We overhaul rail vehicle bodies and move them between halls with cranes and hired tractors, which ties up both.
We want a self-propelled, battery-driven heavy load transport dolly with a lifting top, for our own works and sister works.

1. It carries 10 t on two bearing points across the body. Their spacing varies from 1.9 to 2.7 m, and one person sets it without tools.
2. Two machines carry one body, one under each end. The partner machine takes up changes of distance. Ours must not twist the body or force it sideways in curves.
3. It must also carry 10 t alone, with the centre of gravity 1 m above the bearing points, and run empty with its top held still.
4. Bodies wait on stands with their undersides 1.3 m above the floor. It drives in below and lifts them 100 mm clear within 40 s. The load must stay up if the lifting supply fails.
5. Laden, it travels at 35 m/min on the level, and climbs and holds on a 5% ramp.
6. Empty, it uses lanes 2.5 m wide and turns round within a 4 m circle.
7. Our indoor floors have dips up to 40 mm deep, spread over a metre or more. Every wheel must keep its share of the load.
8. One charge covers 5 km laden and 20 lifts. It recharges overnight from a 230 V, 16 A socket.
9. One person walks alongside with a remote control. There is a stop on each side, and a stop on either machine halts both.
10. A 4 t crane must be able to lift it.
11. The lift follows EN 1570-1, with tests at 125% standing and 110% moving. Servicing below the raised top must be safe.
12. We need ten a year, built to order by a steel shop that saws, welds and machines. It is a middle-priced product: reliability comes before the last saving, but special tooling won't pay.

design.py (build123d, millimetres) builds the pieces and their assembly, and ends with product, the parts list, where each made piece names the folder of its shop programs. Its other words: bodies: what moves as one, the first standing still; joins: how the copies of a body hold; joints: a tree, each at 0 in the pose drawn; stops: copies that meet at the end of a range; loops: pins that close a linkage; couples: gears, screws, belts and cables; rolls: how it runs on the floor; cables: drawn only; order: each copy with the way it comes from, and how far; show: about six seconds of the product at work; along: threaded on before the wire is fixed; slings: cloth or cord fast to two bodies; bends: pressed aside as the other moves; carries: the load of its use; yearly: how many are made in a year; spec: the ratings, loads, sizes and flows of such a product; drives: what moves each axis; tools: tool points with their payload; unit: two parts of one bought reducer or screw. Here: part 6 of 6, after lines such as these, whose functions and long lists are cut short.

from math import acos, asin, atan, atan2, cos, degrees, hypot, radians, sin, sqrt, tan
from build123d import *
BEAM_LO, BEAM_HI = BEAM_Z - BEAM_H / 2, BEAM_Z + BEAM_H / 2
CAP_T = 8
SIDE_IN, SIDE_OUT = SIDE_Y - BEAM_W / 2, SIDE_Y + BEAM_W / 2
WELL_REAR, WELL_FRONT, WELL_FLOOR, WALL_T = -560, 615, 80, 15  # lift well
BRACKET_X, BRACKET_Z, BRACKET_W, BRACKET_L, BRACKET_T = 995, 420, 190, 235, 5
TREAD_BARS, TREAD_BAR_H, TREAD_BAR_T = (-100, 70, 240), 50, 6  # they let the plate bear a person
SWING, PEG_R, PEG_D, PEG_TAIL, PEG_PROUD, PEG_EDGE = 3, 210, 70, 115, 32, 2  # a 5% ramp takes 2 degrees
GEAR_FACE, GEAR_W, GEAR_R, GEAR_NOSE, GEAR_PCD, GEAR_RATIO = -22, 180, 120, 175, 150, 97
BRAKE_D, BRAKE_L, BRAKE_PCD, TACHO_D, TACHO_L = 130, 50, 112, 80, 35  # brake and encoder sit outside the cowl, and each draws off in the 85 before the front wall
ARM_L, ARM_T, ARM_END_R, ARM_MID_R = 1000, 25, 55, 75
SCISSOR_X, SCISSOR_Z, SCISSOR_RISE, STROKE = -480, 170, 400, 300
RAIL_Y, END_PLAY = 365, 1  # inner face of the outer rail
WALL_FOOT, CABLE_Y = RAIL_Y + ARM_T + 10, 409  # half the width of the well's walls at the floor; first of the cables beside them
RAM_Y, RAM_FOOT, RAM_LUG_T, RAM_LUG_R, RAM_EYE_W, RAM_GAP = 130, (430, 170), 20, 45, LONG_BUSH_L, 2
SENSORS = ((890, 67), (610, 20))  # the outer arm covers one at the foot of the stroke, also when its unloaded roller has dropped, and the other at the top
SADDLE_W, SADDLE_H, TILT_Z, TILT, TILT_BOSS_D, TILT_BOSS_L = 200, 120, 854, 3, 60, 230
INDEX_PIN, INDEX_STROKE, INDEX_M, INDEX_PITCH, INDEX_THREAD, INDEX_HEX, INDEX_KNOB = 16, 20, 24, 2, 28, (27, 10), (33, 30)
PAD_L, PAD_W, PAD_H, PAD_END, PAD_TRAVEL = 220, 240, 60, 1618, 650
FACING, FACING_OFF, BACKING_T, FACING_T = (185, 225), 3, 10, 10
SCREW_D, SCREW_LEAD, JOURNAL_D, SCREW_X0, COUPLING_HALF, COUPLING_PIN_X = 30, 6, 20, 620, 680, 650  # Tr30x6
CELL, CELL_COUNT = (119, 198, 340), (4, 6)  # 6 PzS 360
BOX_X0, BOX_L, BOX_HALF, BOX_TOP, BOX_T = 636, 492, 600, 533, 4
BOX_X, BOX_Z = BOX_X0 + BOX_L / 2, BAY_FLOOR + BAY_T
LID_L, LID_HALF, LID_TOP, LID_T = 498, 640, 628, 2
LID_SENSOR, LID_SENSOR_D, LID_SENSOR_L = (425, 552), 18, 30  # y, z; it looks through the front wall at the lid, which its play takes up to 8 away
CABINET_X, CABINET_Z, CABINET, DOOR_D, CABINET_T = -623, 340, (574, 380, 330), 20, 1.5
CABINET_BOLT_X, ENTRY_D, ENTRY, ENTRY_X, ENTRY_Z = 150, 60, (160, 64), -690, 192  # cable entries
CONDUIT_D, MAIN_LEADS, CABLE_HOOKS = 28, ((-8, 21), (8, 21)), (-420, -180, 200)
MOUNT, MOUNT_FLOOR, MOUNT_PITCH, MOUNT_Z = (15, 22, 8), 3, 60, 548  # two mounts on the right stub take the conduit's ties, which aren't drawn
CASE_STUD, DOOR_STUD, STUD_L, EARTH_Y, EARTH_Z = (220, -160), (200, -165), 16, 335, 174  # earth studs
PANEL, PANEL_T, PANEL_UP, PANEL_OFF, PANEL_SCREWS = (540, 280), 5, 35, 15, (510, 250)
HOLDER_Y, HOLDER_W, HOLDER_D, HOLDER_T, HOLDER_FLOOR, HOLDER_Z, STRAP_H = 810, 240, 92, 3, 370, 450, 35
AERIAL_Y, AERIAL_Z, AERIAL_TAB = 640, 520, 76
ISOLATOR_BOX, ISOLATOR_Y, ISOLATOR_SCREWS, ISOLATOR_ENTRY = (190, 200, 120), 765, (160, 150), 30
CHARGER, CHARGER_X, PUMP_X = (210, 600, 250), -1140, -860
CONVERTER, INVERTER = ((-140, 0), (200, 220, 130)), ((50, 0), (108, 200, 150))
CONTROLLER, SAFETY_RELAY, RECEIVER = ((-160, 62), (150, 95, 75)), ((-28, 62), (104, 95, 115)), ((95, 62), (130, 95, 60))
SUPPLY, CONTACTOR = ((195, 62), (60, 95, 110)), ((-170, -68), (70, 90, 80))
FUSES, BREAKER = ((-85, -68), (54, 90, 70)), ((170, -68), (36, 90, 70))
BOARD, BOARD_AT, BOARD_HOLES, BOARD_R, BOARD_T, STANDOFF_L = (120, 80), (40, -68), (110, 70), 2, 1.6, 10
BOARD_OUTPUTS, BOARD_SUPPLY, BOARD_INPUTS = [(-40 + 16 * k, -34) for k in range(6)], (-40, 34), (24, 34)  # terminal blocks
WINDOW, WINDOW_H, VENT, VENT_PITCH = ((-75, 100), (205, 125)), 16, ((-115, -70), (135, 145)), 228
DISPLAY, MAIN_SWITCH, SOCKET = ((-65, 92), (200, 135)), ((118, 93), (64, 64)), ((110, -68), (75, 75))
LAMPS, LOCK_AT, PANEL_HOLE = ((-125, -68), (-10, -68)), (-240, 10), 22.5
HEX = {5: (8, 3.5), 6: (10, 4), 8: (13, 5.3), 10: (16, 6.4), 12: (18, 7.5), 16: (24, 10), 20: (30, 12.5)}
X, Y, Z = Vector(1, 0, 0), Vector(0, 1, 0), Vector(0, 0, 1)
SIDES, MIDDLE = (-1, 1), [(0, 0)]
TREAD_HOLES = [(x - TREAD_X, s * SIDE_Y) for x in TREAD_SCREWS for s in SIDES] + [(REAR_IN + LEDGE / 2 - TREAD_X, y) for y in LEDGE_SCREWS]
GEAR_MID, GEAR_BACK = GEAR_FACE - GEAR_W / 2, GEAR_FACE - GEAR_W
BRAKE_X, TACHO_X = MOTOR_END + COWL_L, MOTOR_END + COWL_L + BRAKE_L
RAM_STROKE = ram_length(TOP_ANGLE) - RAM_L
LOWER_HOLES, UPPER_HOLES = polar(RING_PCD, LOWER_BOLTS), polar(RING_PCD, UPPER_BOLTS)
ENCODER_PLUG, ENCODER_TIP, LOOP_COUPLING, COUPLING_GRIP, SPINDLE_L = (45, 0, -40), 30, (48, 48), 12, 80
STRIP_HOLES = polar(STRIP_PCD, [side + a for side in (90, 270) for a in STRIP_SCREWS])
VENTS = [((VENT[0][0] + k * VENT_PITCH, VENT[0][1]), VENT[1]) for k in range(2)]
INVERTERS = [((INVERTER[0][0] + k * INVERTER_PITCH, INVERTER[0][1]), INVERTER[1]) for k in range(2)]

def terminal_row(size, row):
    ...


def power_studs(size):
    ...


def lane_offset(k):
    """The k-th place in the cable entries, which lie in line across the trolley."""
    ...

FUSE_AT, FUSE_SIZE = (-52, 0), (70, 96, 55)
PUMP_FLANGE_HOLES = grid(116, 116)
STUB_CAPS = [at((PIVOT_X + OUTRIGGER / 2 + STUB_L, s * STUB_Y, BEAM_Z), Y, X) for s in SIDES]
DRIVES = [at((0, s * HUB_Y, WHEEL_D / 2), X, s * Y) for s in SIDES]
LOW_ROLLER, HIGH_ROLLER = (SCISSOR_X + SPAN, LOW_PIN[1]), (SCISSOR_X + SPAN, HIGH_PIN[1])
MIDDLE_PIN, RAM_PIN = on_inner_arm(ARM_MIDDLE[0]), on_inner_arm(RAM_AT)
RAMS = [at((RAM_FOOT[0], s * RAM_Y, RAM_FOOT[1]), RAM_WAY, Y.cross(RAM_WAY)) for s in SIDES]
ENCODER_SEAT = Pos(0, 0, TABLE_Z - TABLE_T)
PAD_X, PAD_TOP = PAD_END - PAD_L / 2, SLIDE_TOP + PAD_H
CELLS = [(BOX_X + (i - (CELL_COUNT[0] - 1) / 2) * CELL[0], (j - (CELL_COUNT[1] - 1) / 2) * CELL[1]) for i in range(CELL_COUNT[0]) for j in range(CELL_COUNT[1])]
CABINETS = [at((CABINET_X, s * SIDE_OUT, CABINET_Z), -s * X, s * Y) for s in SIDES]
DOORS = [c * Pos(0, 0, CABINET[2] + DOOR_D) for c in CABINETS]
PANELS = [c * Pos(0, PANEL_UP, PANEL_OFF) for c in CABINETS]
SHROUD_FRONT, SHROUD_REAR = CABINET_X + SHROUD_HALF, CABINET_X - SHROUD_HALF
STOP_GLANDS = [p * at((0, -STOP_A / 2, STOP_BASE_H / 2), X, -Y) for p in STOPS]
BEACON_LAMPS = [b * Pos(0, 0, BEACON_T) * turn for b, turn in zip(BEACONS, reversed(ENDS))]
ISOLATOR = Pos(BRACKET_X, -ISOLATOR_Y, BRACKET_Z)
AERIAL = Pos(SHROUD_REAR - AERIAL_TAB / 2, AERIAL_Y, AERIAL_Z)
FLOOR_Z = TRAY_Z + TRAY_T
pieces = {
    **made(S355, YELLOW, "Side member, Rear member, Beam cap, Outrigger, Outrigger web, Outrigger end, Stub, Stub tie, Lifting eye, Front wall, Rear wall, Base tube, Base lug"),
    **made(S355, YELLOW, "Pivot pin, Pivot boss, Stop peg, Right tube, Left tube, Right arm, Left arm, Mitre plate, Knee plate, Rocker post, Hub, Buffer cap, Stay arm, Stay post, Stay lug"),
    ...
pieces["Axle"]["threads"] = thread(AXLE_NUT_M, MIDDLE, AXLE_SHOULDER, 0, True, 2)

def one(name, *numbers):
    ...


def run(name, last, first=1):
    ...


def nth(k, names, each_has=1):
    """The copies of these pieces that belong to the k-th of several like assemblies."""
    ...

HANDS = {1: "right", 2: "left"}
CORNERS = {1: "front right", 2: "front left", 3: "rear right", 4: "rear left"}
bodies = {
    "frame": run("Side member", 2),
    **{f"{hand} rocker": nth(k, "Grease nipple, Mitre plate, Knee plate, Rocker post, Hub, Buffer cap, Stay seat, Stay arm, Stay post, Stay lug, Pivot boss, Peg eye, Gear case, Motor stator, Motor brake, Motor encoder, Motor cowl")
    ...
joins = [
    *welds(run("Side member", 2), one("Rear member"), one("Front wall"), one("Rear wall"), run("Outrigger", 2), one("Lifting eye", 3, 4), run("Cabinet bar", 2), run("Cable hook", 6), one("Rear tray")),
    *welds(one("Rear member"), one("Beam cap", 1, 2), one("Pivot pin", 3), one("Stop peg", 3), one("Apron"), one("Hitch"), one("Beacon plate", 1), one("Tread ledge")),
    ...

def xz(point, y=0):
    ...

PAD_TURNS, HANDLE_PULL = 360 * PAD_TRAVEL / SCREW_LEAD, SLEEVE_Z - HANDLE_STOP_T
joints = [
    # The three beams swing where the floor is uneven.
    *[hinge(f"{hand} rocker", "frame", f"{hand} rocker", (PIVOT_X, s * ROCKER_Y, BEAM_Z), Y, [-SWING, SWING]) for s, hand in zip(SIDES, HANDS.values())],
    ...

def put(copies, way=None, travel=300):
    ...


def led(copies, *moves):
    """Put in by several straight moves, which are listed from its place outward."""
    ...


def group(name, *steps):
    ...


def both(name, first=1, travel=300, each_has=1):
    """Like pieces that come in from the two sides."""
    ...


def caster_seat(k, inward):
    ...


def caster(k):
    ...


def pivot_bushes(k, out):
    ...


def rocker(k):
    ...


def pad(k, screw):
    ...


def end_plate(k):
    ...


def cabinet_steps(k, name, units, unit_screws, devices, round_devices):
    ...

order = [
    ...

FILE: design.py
    put(one("Table cover"), Z), put(run("Bellows washer", 8, 5), Z), put(run("Cover screw", 6) + run("Bellows screw", 8, 5), Z),
    led(one("Charger"), X * 170, Z * 600), put(run("Charger bolt", 4), -Z, 60),
    group("power pack", put(one("Pump block")), put(one("Oil tank"), -Y), put(one("Pump motor"), Y), put(run("Flange screw", 8, 5), Y),
          *[led(one("Flange screw", k), -Y * 22, X * 2 * x) for k, (x, _) in enumerate(PUMP_FLANGE_HOLES, 1)]),
    put(["@power pack"], Z, 600), put(run("Pump bolt", 2), -Z, 60),
    # electrics
    *[step for k in (1, 2) for step in (led(nth(k, "Beacon base, Beacon dome"), Z * 3, (X, -X)[k - 1] * 125, Z * 300), put(nth(k, "Beacon screw", 2), Z))],
    *cabinet_steps(1, "Drive", one("Step-up converter") + run("Inverter", 2), run("Unit screw", 6), [nth(1, "Window, Window flap"), run("Vent", 2)], one("Door lock")),
    *cabinet_steps(2, "Control", nth(1, "Controller, Safety relay, Receiver, Control supply, Contactor, Fuse block, Mains breaker"), run("Unit screw", 20, 7), [nth(1, "Display, Main switch, Charging socket")],
                   one("Door lock", 2) + nth(1, "Ready lamp, Fault lamp")),
    put(one("Isolator box"), Z), put(run("Isolator screw", 4), -Z, 60), put(one("Isolator grommet"), Z), put(one("Main fuse"), Z), put(one("Unit screw", 21, 22), Z), put(one("Isolator lid"), Z),
    group("tread plate", put(one("Tread plate")), put(run("Tread bar", len(TREAD_BARS)), -Z)), put(["@tread plate"], Z), put(run("Tread screw", len(TREAD_HOLES)), Z), put(one("Front guard"), X), put(run("Guard screw", 5), X),
    # running gear
    *rocker(1), *rocker(2),
    group("cross beam", put(one("Cross beam")), put(one("Pivot boss", 3), -X), put(one("Peg eye", 3), X), *both("Beam cap", 3), *caster_seat(3, X), *caster_seat(4, X), *pivot_bushes(3, -X),
          *caster(3), *caster(4), put(one("Corner buffer", 3, 4), -X), put(run("Buffer screw", 8, 5), -X)),
    put(["@cross beam"], -X, 500), put(one("Cross beam cap"), -X), put(run("Cross beam cap bolt", 4), -X),
    # battery
    group("battery", put(one("Battery box")), *both("Box end"), *both("Side rim"), put(one("Front rim"), X), *both("Rim cap"), put(run("Lid guide", 4), Z), put(run("Cell", len(CELLS)), Z, 500)),
    put(["@battery"], Z, 600),
    group("lid", put(one("Lid")), *both("Handle sleeve", each_has=2), put(run("Lid handle", 2), Z), put(run("Handle stop", 4), -Z), put(one("Edge trim"), -Z)), put(["@lid"], Z),
    # slewing ring, turntable and bolster
    put(nth(1, "Lower ring, Upper ring") + run("Ring nipple", 8), Z),
    *[led(one("Lower ring bolt", k), Z * 36, Vector(x, y, 0) * 0.3) for k, (x, y) in enumerate(LOWER_HOLES, 1)],
    group("ring disc", put(one("Ring disc")), put(one("Disc hub"), Z), put(run("Disc strip", 2), -Z), put(run("Strip screw", len(STRIP_HOLES)), Z)),
    group("turntable", put(one("Saddle")), put(one("Tilt boss"), Y), put(one("Cheek", 1), X), put(one("Cheek", 2), -X), put(run("Foot", 4), -Z), put(run("Cheek flange", 2), -Z), put(run("Foot gusset", 8), Z),
          put(run("Shelf", 4), Z), put(run("Shelf gusset", 4), -Z), put(one("Index lug"), Z), *both("Long bush", 19), put(run("Bridge", 2), -Z), put(run("Bridge bolt", 8), -Z), put(run("Bridge nut", 8), Z),
          put(run("Tilt buffer", 2), Z), put(["@ring disc"], -Z), put(run("Disc screw", 4), -Z), put(nth(1, "Index body, Index plunger"), Z)),
    put(["@turntable"], Z), put(run("Upper ring bolt", 8), Z), *[led(one("Ring nut", k), -Z * 26, Vector(x, y, 0) * 0.3) for k, (x, y) in enumerate(UPPER_HOLES, 1)],
    group("encoder", put(nth(1, "Slew encoder, Encoder shaft")), put(one("Encoder coupling"), Z), put(one("Encoder spindle"), Z)),
    put(["@encoder"], -Z, 750), put(run("Encoder screw", 4), -Z, 600), put(one("Set screw"), -Y, 100),
    pad(1, "Right"), pad(2, "Left"),
    group("bolster", put(one("Bottom flange")), put(run("Bolster tube", 2), Z), put(run("Diaphragm", 4), Z), put(one("Top flange"), Z), put(run("End block", 4), -Z), put(run("Slide", 4), Z),
          put(one("Bolster cap", 1, 2), X), put(one("Bolster cap", 3, 4), -X), put(run("Hanger", 2), -Z), put(run("Hanger rib", 4), -Z), put(run("Scale", 2), Z),
          put(["@pad 1"], X, 2400), put(["@pad 2"], -X, 1100), put(one("Coupling pin", 2), Z), *end_plate(1), *end_plate(2),
          led(one("Handwheel key"), Z * 10, X * 100), put(one("Handwheel"), X), put(one("Handwheel washer"), X), put(one("Handwheel screw"), X),
          put(one("Handwheel washer", 2), -X), put(one("Handwheel screw", 2), -X)),
    put(["@bolster"], Z), put(one("Tilt pin"), Y, 320), put(one("End washer", 3), -Y), put(one("End bolt", 3), -Y),
    group("hitch pin", put(one("Hitch pin")), put(one("Hitch handle"), Z)), put(["@hitch pin"], Z, 150), put(nth(1, "Transmitter, Transmitter guard, Transmitter stop"), Z),
]


# ---------------------------------------------------------------- cables and hoses
def way_of(body, corners, r):
    """Points and directions along straights that are joined by bends of radius r."""
    points = [Vector(corner) for corner in corners]
    legs = [(b - a).normalized() for a, b in zip(points, points[1:])]
    found = [(points[0], legs[0])]
    for corner, before, after in zip(points[1:], legs, legs[1:]):
        back = r * tan(radians(before.get_angle(after)) / 2)
        if back > 0.5:
            found += [(corner - before * back, before), (corner + after * back, after)]
    return [[body, [round(c, 1) for c in point], [round(c, 3) for c in way]] for point, way in found + [(points[-1], legs[-1])]]


def cable(d, corners, finish="black rubber", then=None, r=None):
    """A cable on the frame; then is a moving body and the corners on it, with a free loop between."""
    r = r or 3.3 * d
    return {"d": d, "finish": finish, "through": way_of("frame", corners, r) + (way_of(*then, r) if then else [])}


def terminal(place, unit, k, row=-1):
    (x, y), size = unit
    dx, dy = terminal_row(size, row)[k]
    return (place * Pos(x + dx, y + dy, size[2] - 20)).position


def stud(place, unit, pole, row, lug=0):
    """On an M8 stud; a further lug on the same stud lies so far aside."""
    (x, y), size = unit
    dx, dy = power_studs(size)[2 * pole + (row > 0)]
    return (place * Pos(x + dx, y + dy + lug, size[2] - 20 * bool(lug))).position


A1, A2 = (p * Pos(0, 0, PANEL_T) for p in PANELS)
A0, FUSE = ISOLATOR * Pos(0, 0, 10), (FUSE_AT, FUSE_SIZE)
COIL = (A2 * Pos(*CONTACTOR[0], CONTACTOR[1][2] - 20) * Pos(7, 0)).position


def on_board(point):
    return (A2 * Pos(*BOARD_AT) * Pos(*point, STANDOFF_L + BOARD_T)).position


def on_door(k, point, deep):
    return (DOORS[k] * Pos(*point, -deep)).position


def before_units(point, depth):
    return Vector(point.X, (SIDE_OUT + depth) * point.Y / abs(point.Y), point.Z)


def jumper(a, b, depth=200):
    """From terminal to terminal inside one cabinet."""
    return [a, before_units(a, depth), before_units(b, depth), b]


def to_door(k, start, point, deep, n):
    """To a device in the door, by way of a run down the hinge side, where the n-th cable twists as the door opens."""
    cabinet_place, x = CABINETS[k], CABINET[0] / 2 - 22
    inside = lambda *p: (cabinet_place * Pos(*p)).position
    return [start, before_units(start, 185 + 7 * n), inside(x, 150 - 7 * n, 185 + 7 * n), inside(x, -120 - 7 * n, 320), inside(x - 50, -120 - 7 * n, 250), inside(*point, 250), on_door(k, point, deep)]


def lane(k, y):
    x, z = lane_offset(k)
    return Vector(ENTRY_X + x, y, ENTRY_Z + z)


def leaving(point, k):
    turn = before_units(point, 200 + 2 * k)
    return [point, turn, lane(k, turn.Y)]


def across(a, b, k):
    return leaving(a, k) + leaving(b, k)[::-1]


def forward(point, k, side, x):
    """Out of a cabinet, and under a side member as far as x."""
    low, z = lane(k, side * (CABLE_Y + 16 * (k % 3))), BEAM_LO - 20 - 14 * (k // 3 % 4)
    return leaving(point, k) + [low, Vector(low.X, low.Y, z), Vector(x, low.Y, z)]


def from_above(point, k, end, rise):
    """Out of a cabinet, and down onto a terminal on the rear tray."""
    low = lane(k, end.Y)
    return leaving(point, k) + [low, (low.X, low.Y, end.Z + rise), end + Z * rise, end]


def from_behind(point, k, side, x, y):
    """Out of a cabinet, along its back, and up behind its shroud."""
    low = lane(k, side * (SIDE_OUT - 40))
    return leaving(point, k) + [low, (ENTRY_X - 120, low.Y, low.Z), (x, low.Y, 300), (x, y, 300)]


POLE_Z = BOX_Z + BOX_T + CELL[2] + 22
POLES = [Vector(x, y + s * 60, POLE_Z) for i in range(CELL_COUNT[0]) for x, y in CELLS[i * CELL_COUNT[1]:(i + 1) * CELL_COUNT[1]][::(-1) ** i] for s in SIDES[::(-1) ** i]]
A0_ENTRY = (ISOLATOR * Pos(ISOLATOR_ENTRY, 0)).position
CONDUIT_X = STUB_CAPS[0].position.X + CAP_T + MOUNT[2] + CONDUIT_D / 2
CONDUIT = [Vector(p) for p in ((CONDUIT_X, 25 - LID_HALF, 565), (CONDUIT_X, -700, 565), (CONDUIT_X, -875, 500), (CONDUIT_X, -875, 290), (A0_ENTRY.X, A0_ENTRY.Y, 290), A0_ENTRY + Z * 5)]
PUMP = Vector(PUMP_X, 0, FLOOR_Z)
RED, BLUE, GREY_CABLE, EARTH = "red rubber", "blue rubber", "grey rubber", "#8fb81e rubber"


def into_fuse(offset, k, row):
    """Up through the floor of A0, and down onto a stud of the main fuse."""
    end, top = stud(A0, FUSE, k, row), BRACKET_Z + ISOLATOR_BOX[2] - 14
    return [Vector(A0_ENTRY.X, A0_ENTRY.Y, top) + offset, (end.X, end.Y, top), end]


def battery_lead(pole, s, finish):
    inside = cable(11, [p + X * 6 * s for p in CONDUIT], finish, r=3.1 * CONDUIT_D)
    start = way_of("frame", [pole, (CONDUIT_X + 6 * s, pole.Y, 565), CONDUIT[0] + X * 6 * s], 35)
    return {**inside, "through": start[:-1] + inside["through"] + way_of("frame", [CONDUIT[-1] + X * 6 * s, *into_fuse(X * 6 * s, s > 0, -1)], 35)[1:]}


def main_lead(k, finish):
    way, offset = forward(stud(A2, CONTACTOR, k, -1), k, -1, 300), Vector(*MAIN_LEADS[k])
    z = way[-1].Z
    return cable(11, way + [(420 + 16 * k, -680 - 14 * k, z), Vector(A0_ENTRY.X, A0_ENTRY.Y, z) + offset, *into_fuse(offset, k, 1)], finish)


def drive_cables(k):
    """Motor, encoder and brake of one wheel; each hangs in a loop from the side member to the rocker."""
    side, rocker_name, drive = SIDES[k], f"{HANDS[k + 1]} rocker", DRIVES[k]
    box = (drive * Pos(GEAR_NOSE + 70, 0, GEAR_MID - 110)).position
    brake, encoder = ((drive * Pos(x + length / 2, 0, GEAR_MID - d / 2)).position for x, length, d in ((BRAKE_X, BRAKE_L, BRAKE_D), (TACHO_X, TACHO_L, TACHO_D)))
    inward = lambda end, y: (rocker_name, [(end.X, side * y, end.Z + 40), (end.X, side * y, end.Z), end])
    return [cable(11, forward(terminal(A1, INVERTERS[k], 5), 9 + k, side, -120), "orange rubber", (rocker_name, [box - X * 50, box])),
            cable(7, forward(terminal(A1, INVERTERS[k], 2), 14 - 2 * k, side, 345), "green rubber", inward(encoder, 440)),
            cable(6, forward(terminal(A2, SAFETY_RELAY, 3 + k), 13 + k, side, 305), GREY_CABLE, inward(brake, 455))]


def stop_cable(k):
    tip, way = (STOP_GLANDS[k] * Pos(0, 0, -8)).position, forward(terminal(A2, SAFETY_RELAY, 2 * k), 15 + k, SIDES[k], SHROUD_FRONT + 14)
    return cable(6, way + [(way[-1].X, SIDES[k] * 620, way[-1].Z), (way[-1].X, SIDES[k] * 760, 390), (tip.X, tip.Y, 390), tip], GREY_CABLE)


def sensor_cable(k):
    end = Vector(SCISSOR_X + SENSORS[k][0], -RAIL_Y - 2 * ARM_T, SCISSOR_Z + SENSORS[k][1])
    return cable(5, forward(terminal(A2, CONTROLLER, 2 + k), 17 + k, -1, end.X - 60) + [end + Vector(0, -22, 55), end - Y * 22, end])


def hose(k):
    side, port = SIDES[k], (RAMS[k] * Pos(145, 0, 76)).position - Y * SIDES[k] * 30
    start, y = PUMP + Vector(70, side * 22, 146), side * 40
    return cable(16, [start, start + X * 100, (-400, y, start.Z), (170, y, start.Z)], then=(f"{HANDS[k + 1]} barrel", [(port.X - 70, y, port.Z), (port.X, y, port.Z), port]))


def earth_wires(k):
    """From a cabinet's stud to its door and to the chassis."""
    stud, screw = (CABINETS[k] * Pos(*CASE_STUD, CABINET_T + STUD_L)).position, Vector(WELL_REAR - WALL_T - HEX[8][1], SIDES[k] * EARTH_Y, EARTH_Z)
    return [cable(5, to_door(k, stud, DOOR_STUD, CABINET_T + STUD_L, 5), EARTH), cable(5, leaving(stud, 8) + [lane(8, screw.Y), screw], EARTH)]


def beacon_cables():
    rear, front = ((p * Pos(-66, 0, 18)).position for p in BEACON_LAMPS)
    way, hole = forward(on_board(BOARD_OUTPUTS[5]), 20, 1, 300), Vector(BRACKET_X - ISOLATOR_ENTRY, front.Y, front.Z)
    return [cable(6, from_behind(on_board(BOARD_OUTPUTS[4]), 19, -1, rear.X + 30, rear.Y) + [rear + X * 30, rear], GREY_CABLE),
            cable(6, way + [(420, 690, way[-1].Z), (hole.X, hole.Y, way[-1].Z), hole, front], GREY_CABLE)]


def slew_cable():
    """It hangs in a loop between the cylinders, with slack for the whole stroke."""
    way, plug = forward(terminal(A2, CONTROLLER, 5), 21, 1, WELL_FRONT - 12), (ENCODER_SEAT * Pos(*ENCODER_PLUG)).position
    corner = Vector(way[-1].X, 0, way[-1].Z)
    return cable(7, way + [corner, (400, 0, 120), (250, 0, 120)], "green rubber", ("table", [plug + Vector(60, 0, -90), plug + X * 60, plug]))


def lid_cable():
    """From the lid sensor, under the left side member, to the charger."""
    (y, z), tail, x, low = LID_SENSOR, WELL_FRONT - LID_SENSOR_L, CHARGER_X + 50, BEAM_LO - 20
    return cable(5, [(tail, y, z), (tail - 40, y, z), (tail - 40, y, low), (x, y, low), (x, y, low - 80), (x, CHARGER[1] / 2, low - 80)], GREY_CABLE)


# Rails
#   48 V, 160 A: 24 cells in series, 35 mm2, by a battery plug DIN 43589 under the lid and the conduit to the fuses in A0, and on to the contactor in A2. Behind the contactor
#       hang the step-up converter (110 A at most) and the pump motor (70 A); the controller never runs both at once. Ahead of it, through the fuse block, hang the
#       charger (50 A, fuse 63 A, 2 x 10 mm2), the main switch with the control supply (6 A, fuse 10 A, 2 x 1.5 mm2) and the two voltage sense leads (fuse 1 A).
#   325 V, 15 A: step-up converter, 2.5 mm2, to both inverters. Each inverter holds its draw to 2.4 kW, so the peak torque stands up to 50 degrees a second. Braking feeds back into the battery.
#   24 V, 10 A: control supply, 1.5 mm2, to controller, receiver, display and safety relay, and through the safety relay to the output board.
#   230 V, 16 A: charging socket, 3 x 2.5 mm2, through the mains breaker to the charger.
#   Earth: from the socket to the stud in A2; from each cabinet's stud to its door and to the chassis. Charger and motors have an earth core.
# Loads and inputs
#   Travel motors, 6.1 A rated and 13 A peak: one inverter each, orange 4 x 2.5 mm2. Their encoders: the same inverter, green cable.
#   Brakes, 1.3 A each: board outputs 1 and 2, each through a contact of the safety relay. A stop opens the coil's own circuit, so the varistor on the brake, not the board's diode, takes its current.
#   Lowering valve, 0.9 A: output 3. Pump relay, 0.7 A: output 4. Beacons, 0.25 A each: outputs 5 and 6.
#   Slew encoder and both lift switches: controller. Aerial: receiver. Lamps: controller. Fans, one blowing in and one out: the converter's auxiliary output.
#   Battery voltage: one sense lead to the display in the window of A1, and one to the controller, which bars lifting at 80% discharge.
#   Lid sensor: the charger's release input, which also feeds it. It conducts only while no lid is near, so a broken wire stops the charge too.
#   Safety relay's inputs: both stop buttons; the receiver's stop contacts, which open for the transmitter's mushroom, a lost link or a stop on the other trolley;
#       the controller's watchdog; and the charger's interlock contact, which is open while mains is plugged in. It reports to the controller, and only the transmitter's start button resets it.
#   Safety relay's contacts: the contactor, the inverters' torque, both brakes and the board's supply, so the brakes close and the valve shuts.
# Oil
#   The pump feeds both cylinders through the check valve and one hose each. With the friction of pins and seals and the loss in the lines, 10 t needs 126 bar at the start, and the test load of 11 t 138.
#   The relief valve cracks at 140 bar and returns the whole flow to the tank at 150, where the pump takes 2.1 kW.
#   The lowering valve lets the oil back through the flow regulator; the hose-burst valves hold the table if a hose fails.
cables = [
    *[cable(11, pair) for pair in zip(POLES[1:-1:2], POLES[2::2])],
    cable(CONDUIT_D, CONDUIT, r=3.1 * CONDUIT_D), battery_lead(POLES[0], -1, RED), battery_lead(POLES[-1], 1, BLUE), main_lead(0, RED), main_lead(1, BLUE),
    *[cable(11, across(stud(A2, CONTACTOR, k, 1), terminal(A1, CONVERTER, k), 2 + k), finish) for k, finish in enumerate((RED, BLUE))],
    cable(11, from_above(stud(A2, CONTACTOR, 0, 1, 12), 4, PUMP + Vector(0, 205, 205), 50), RED), cable(11, from_above(stud(A2, CONTACTOR, 1, 1, 12), 5, PUMP + Vector(0, 120, 159), 70), BLUE),
    *[cable(d, leaving(start, k) + [lane(k, y), (x, y, lane(k, y).Z), (x, CHARGER[1] / 2, lane(k, y).Z)])
      for d, start, k, x, y in ((14, terminal(A2, FUSES, 0), 6, CHARGER_X + 70, 355), (10, terminal(A2, BREAKER, 0), 7, CHARGER_X + 20, 385),
                                (6, terminal(A2, SAFETY_RELAY, 5), 12, CHARGER_X - 20, 452))],
    cable(14, jumper(stud(A2, CONTACTOR, 0, -1, -12), terminal(A2, FUSES, 0, 1), 170)), cable(10, to_door(1, terminal(A2, BREAKER, 0, 1), SOCKET[0], 30, 6), r=30),
    *earth_wires(0), *earth_wires(1), cable(5, to_door(1, (CABINETS[1] * Pos(*CASE_STUD, CABINET_T + STUD_L)).position, (SOCKET[0][0] + 15, SOCKET[0][1]), 30, 7), EARTH),
    *[cable(9, jumper(terminal(A1, CONVERTER, 10 + k, 1), terminal(A1, unit, 0, 1), 205 + 15 * k), "orange rubber") for k, unit in enumerate(INVERTERS)],
    *drive_cables(0), *drive_cables(1), stop_cable(0), stop_cable(1), sensor_cable(0), sensor_cable(1), *beacon_cables(), slew_cable(), lid_cable(), hose(0), hose(1),
    cable(6, from_above(on_board(BOARD_OUTPUTS[2]), 22, PUMP + Vector(-30, 0, 225), 50), GREY_CABLE), cable(6, from_above(on_board(BOARD_OUTPUTS[3]), 23, PUMP + Vector(0, 230, 205), 75), GREY_CABLE),
    cable(5, from_behind(terminal(A2, RECEIVER, 8), 24, 1, AERIAL.position.X, AERIAL_Y) + [AERIAL.position + Z * HOLDER_T]),
    cable(8, across(terminal(A2, CONTROLLER, 7), terminal(A1, INVERTERS[0], 3, 1), 25), GREY_CABLE), cable(7, across(terminal(A2, SAFETY_RELAY, 1), terminal(A1, INVERTERS[0], 5, 1), 26), GREY_CABLE),
    *[cable(6, jumper(a, b, 180 + 8 * (k % 8)), GREY_CABLE) for k, (a, b) in enumerate((
        (stud(A2, CONTACTOR, 0, -1, 12), terminal(A2, FUSES, 2, 1)),
        (terminal(A2, SUPPLY, 0, 1), terminal(A2, RECEIVER, 0, 1)), (terminal(A2, SUPPLY, 1, 1), terminal(A2, CONTROLLER, 0, 1)), (terminal(A2, SUPPLY, 2, 1), terminal(A2, SAFETY_RELAY, 0, 1)),
        (terminal(A2, SAFETY_RELAY, 1, 1), COIL), (terminal(A2, SAFETY_RELAY, 2, 1), on_board(BOARD_SUPPLY)), (terminal(A2, CONTROLLER, 9), on_board(BOARD_INPUTS)),
        (terminal(A2, RECEIVER, 2, 1), terminal(A2, CONTROLLER, 9, 1)), (terminal(A2, RECEIVER, 4, 1), terminal(A2, SAFETY_RELAY, 6, 1)), (terminal(A2, CONTROLLER, 7, 1), terminal(A2, SAFETY_RELAY, 5, 1)),
        *[(on_board(BOARD_OUTPUTS[k]), terminal(A2, SAFETY_RELAY, 3 + k, 1)) for k in range(2)], (terminal(A2, FUSES, 1, 1), terminal(A2, CONTROLLER, 5, 1))))],
    *[cable(6, to_door(1, *way, n), GREY_CABLE) for n, way in enumerate((
        *[(start, (MAIN_SWITCH[0][0], MAIN_SWITCH[0][1] + 10 * s), 70) for s, start in zip(SIDES, (terminal(A2, FUSES, 2), terminal(A2, SUPPLY, 0)))],
        (terminal(A2, CONTROLLER, 2, 1), DISPLAY[0], 35), *[(terminal(A2, CONTROLLER, k), point, 45) for k, point in enumerate(LAMPS)]))],
    cable(7, leaving(terminal(A2, FUSES, 1), 11) + to_door(0, lane(11, -SIDE_OUT), WINDOW[0], 60, 0)[1:], GREY_CABLE),
    *[cable(6, to_door(0, terminal(A1, CONVERTER, 2 + 2 * n, 1), place, 55, n), GREY_CABLE) for n, (place, _) in enumerate(VENTS, 1)],
    cable(8, jumper(terminal(A1, INVERTERS[0], 6, 1), terminal(A1, INVERTERS[1], 6, 1), 235), GREY_CABLE),
]

product = {
    "name": "Battery transport trolley, 10 t, with lift and bolster",
    "yearly": 10,
    "pieces": pieces,
    "bodies": bodies,
    "joins": joins,
    "joints": joints,
    "stops": [
        *[{"joint": name, "at": end, "between": nth(k, "Peg eye, Stop peg")} for k, name in enumerate(("right rocker", "left rocker", "cross beam"), 1) for end in (-SWING, SWING)],
        *[{"joint": "slew lock", "at": end, "between": nth(1, "Index plunger, Index body")} for end in (0, INDEX_STROKE)],
        *[{"joint": "tilt", "at": end, "between": ["Bottom flange-1", cheek]} for end, cheek in ((TILT, "Cheek-1"), (-TILT, "Cheek-2"))],
        *[{"joint": "lift", "at": 0, "between": [block_copy, "Bellows base-1"]} for block_copy in run("Rest block", 4)],
        *[{"joint": f"{hand} prop", "at": end, "between": [f"Service prop-{k}", "Bellows base-1"]} for k, hand in HANDS.items() for end in (0, 90)],
        *[{"joint": f"{end} pad", "at": place, "between": pair} for k, end in ((1, "front"), (2, "rear"))
          for place, pair in ((0, [f"Slider-{2 * k}", f"End plate-{k}"]), (PAD_TRAVEL, [f"Slider-{2 * k - 1}", f"Diaphragm-{k}"]))],
        *[{"joint": f"{hand} handle", "at": place, "between": [f"Handle stop-{2 * k}", other]} for k, hand in HANDS.items() for place, other in ((0, f"Side rim-{k}"), (HANDLE_PULL, f"Handle sleeve-{2 * k}"))],
    ],
    "loops": [
        {"between": ["frame", "outer arms"], "type": "slot", "along": list(X), "at": xz(LOW_ROLLER), "axis": list(Y)},
        {"between": ["table", "inner arms"], "type": "slot", "along": list(X), "at": xz(HIGH_ROLLER), "axis": list(Y)},
        *[{"between": [f"{hand} rod", "inner arms"], "at": xz(RAM_PIN, s * RAM_Y), "axis": list(Y)} for s, hand in zip(SIDES, HANDS.values())],
    ],
    "couples": [
        *[{"follows": f"{hand} rotor", "drive": f"{hand} wheel", "ratio": GEAR_RATIO, "between": nth(k, "Motor rotor, Gear output"), "unit": True} for k, hand in HANDS.items()],
        *[{"follows": f"{end} pad", "drive": "handwheel", "ratio": SCREW_LEAD / 360, "between": [f"{hand} lead nut-1", f"{hand} lead screw-1"], "unit": True} for end, hand in (("front", "Right"), ("rear", "Left"))],
    ],
    "bends": [[copy, "Bottom flange-1"] for copy in run("Tilt buffer", 2)],
    "slings": [["Bellows-1", "frame", "table"]],
    "rolls": {"along": list(X), "wheels": [[f"{hand} wheel", f"Wheel tread-{k}"] for k, hand in HANDS.items()] + [[f"{corner} caster", f"Caster tread-{k}"] for k, corner in CORNERS.items()]},
    # Wheel: 10.1 N m x 97 x 0.94 up to 50 Hz (90 degrees a second), and the same 1.5 kW from there to 37 rpm at 123 Hz. The peak, 2.2 times that, swings the laden casters round
    # for a turn on the spot. A 5% ramp asks 780 N m, and each brake holds 970. Lift: two 100 mm pistons, 7 l/min; 140 bar rated and 150 peak, less 2 in the lines and 5% at the seals.
    "drives": [
        *[{"joint": f"{hand} wheel", "by": nth(k, "Motor stator, Motor rotor"), "rated": 920, "peak": 2000, "speed": 222, "brake": True} for k, hand in HANDS.items()],
        {"joint": "lift", "by": nth(1, "Cylinder barrel, Cylinder rod"), "rated": 205000, "peak": 220000, "speed": 7.4, "brake": True},  # both cylinders as one, held by the check valve
    ],
    "tools": [{"on": "Top flange-1", "at": [0, 0, PAD_TOP + BACKING_T + FACING_T], "payload_kg": 10000}],  # half of it lies on each pad
    "carries": [{"on": run("Facing", 2), "newtons": 98100}],
    "cables": cables,
    "order": order,
    "show": [
        {"move": {"roll": 900}, "seconds": 1.3},
        {"move": {"slew lock": INDEX_STROKE}, "seconds": 0.3},
        {"move": {"slew": 90}, "seconds": 1.2},
        {"move": {"slew lock": 0, "handwheel": 0.55 * PAD_TURNS}, "seconds": 1},
        {"move": {"lift": RAM_STROKE}, "seconds": 1.4},
        {"move": {"roll": 0, "tilt": 2}, "seconds": 1.3},
        {"move": {"lift": 0, "tilt": 0}, "seconds": 1.2},
    ],
    "spec": {"grams": 3200000, "volts": 48, "watts": 3000},
}
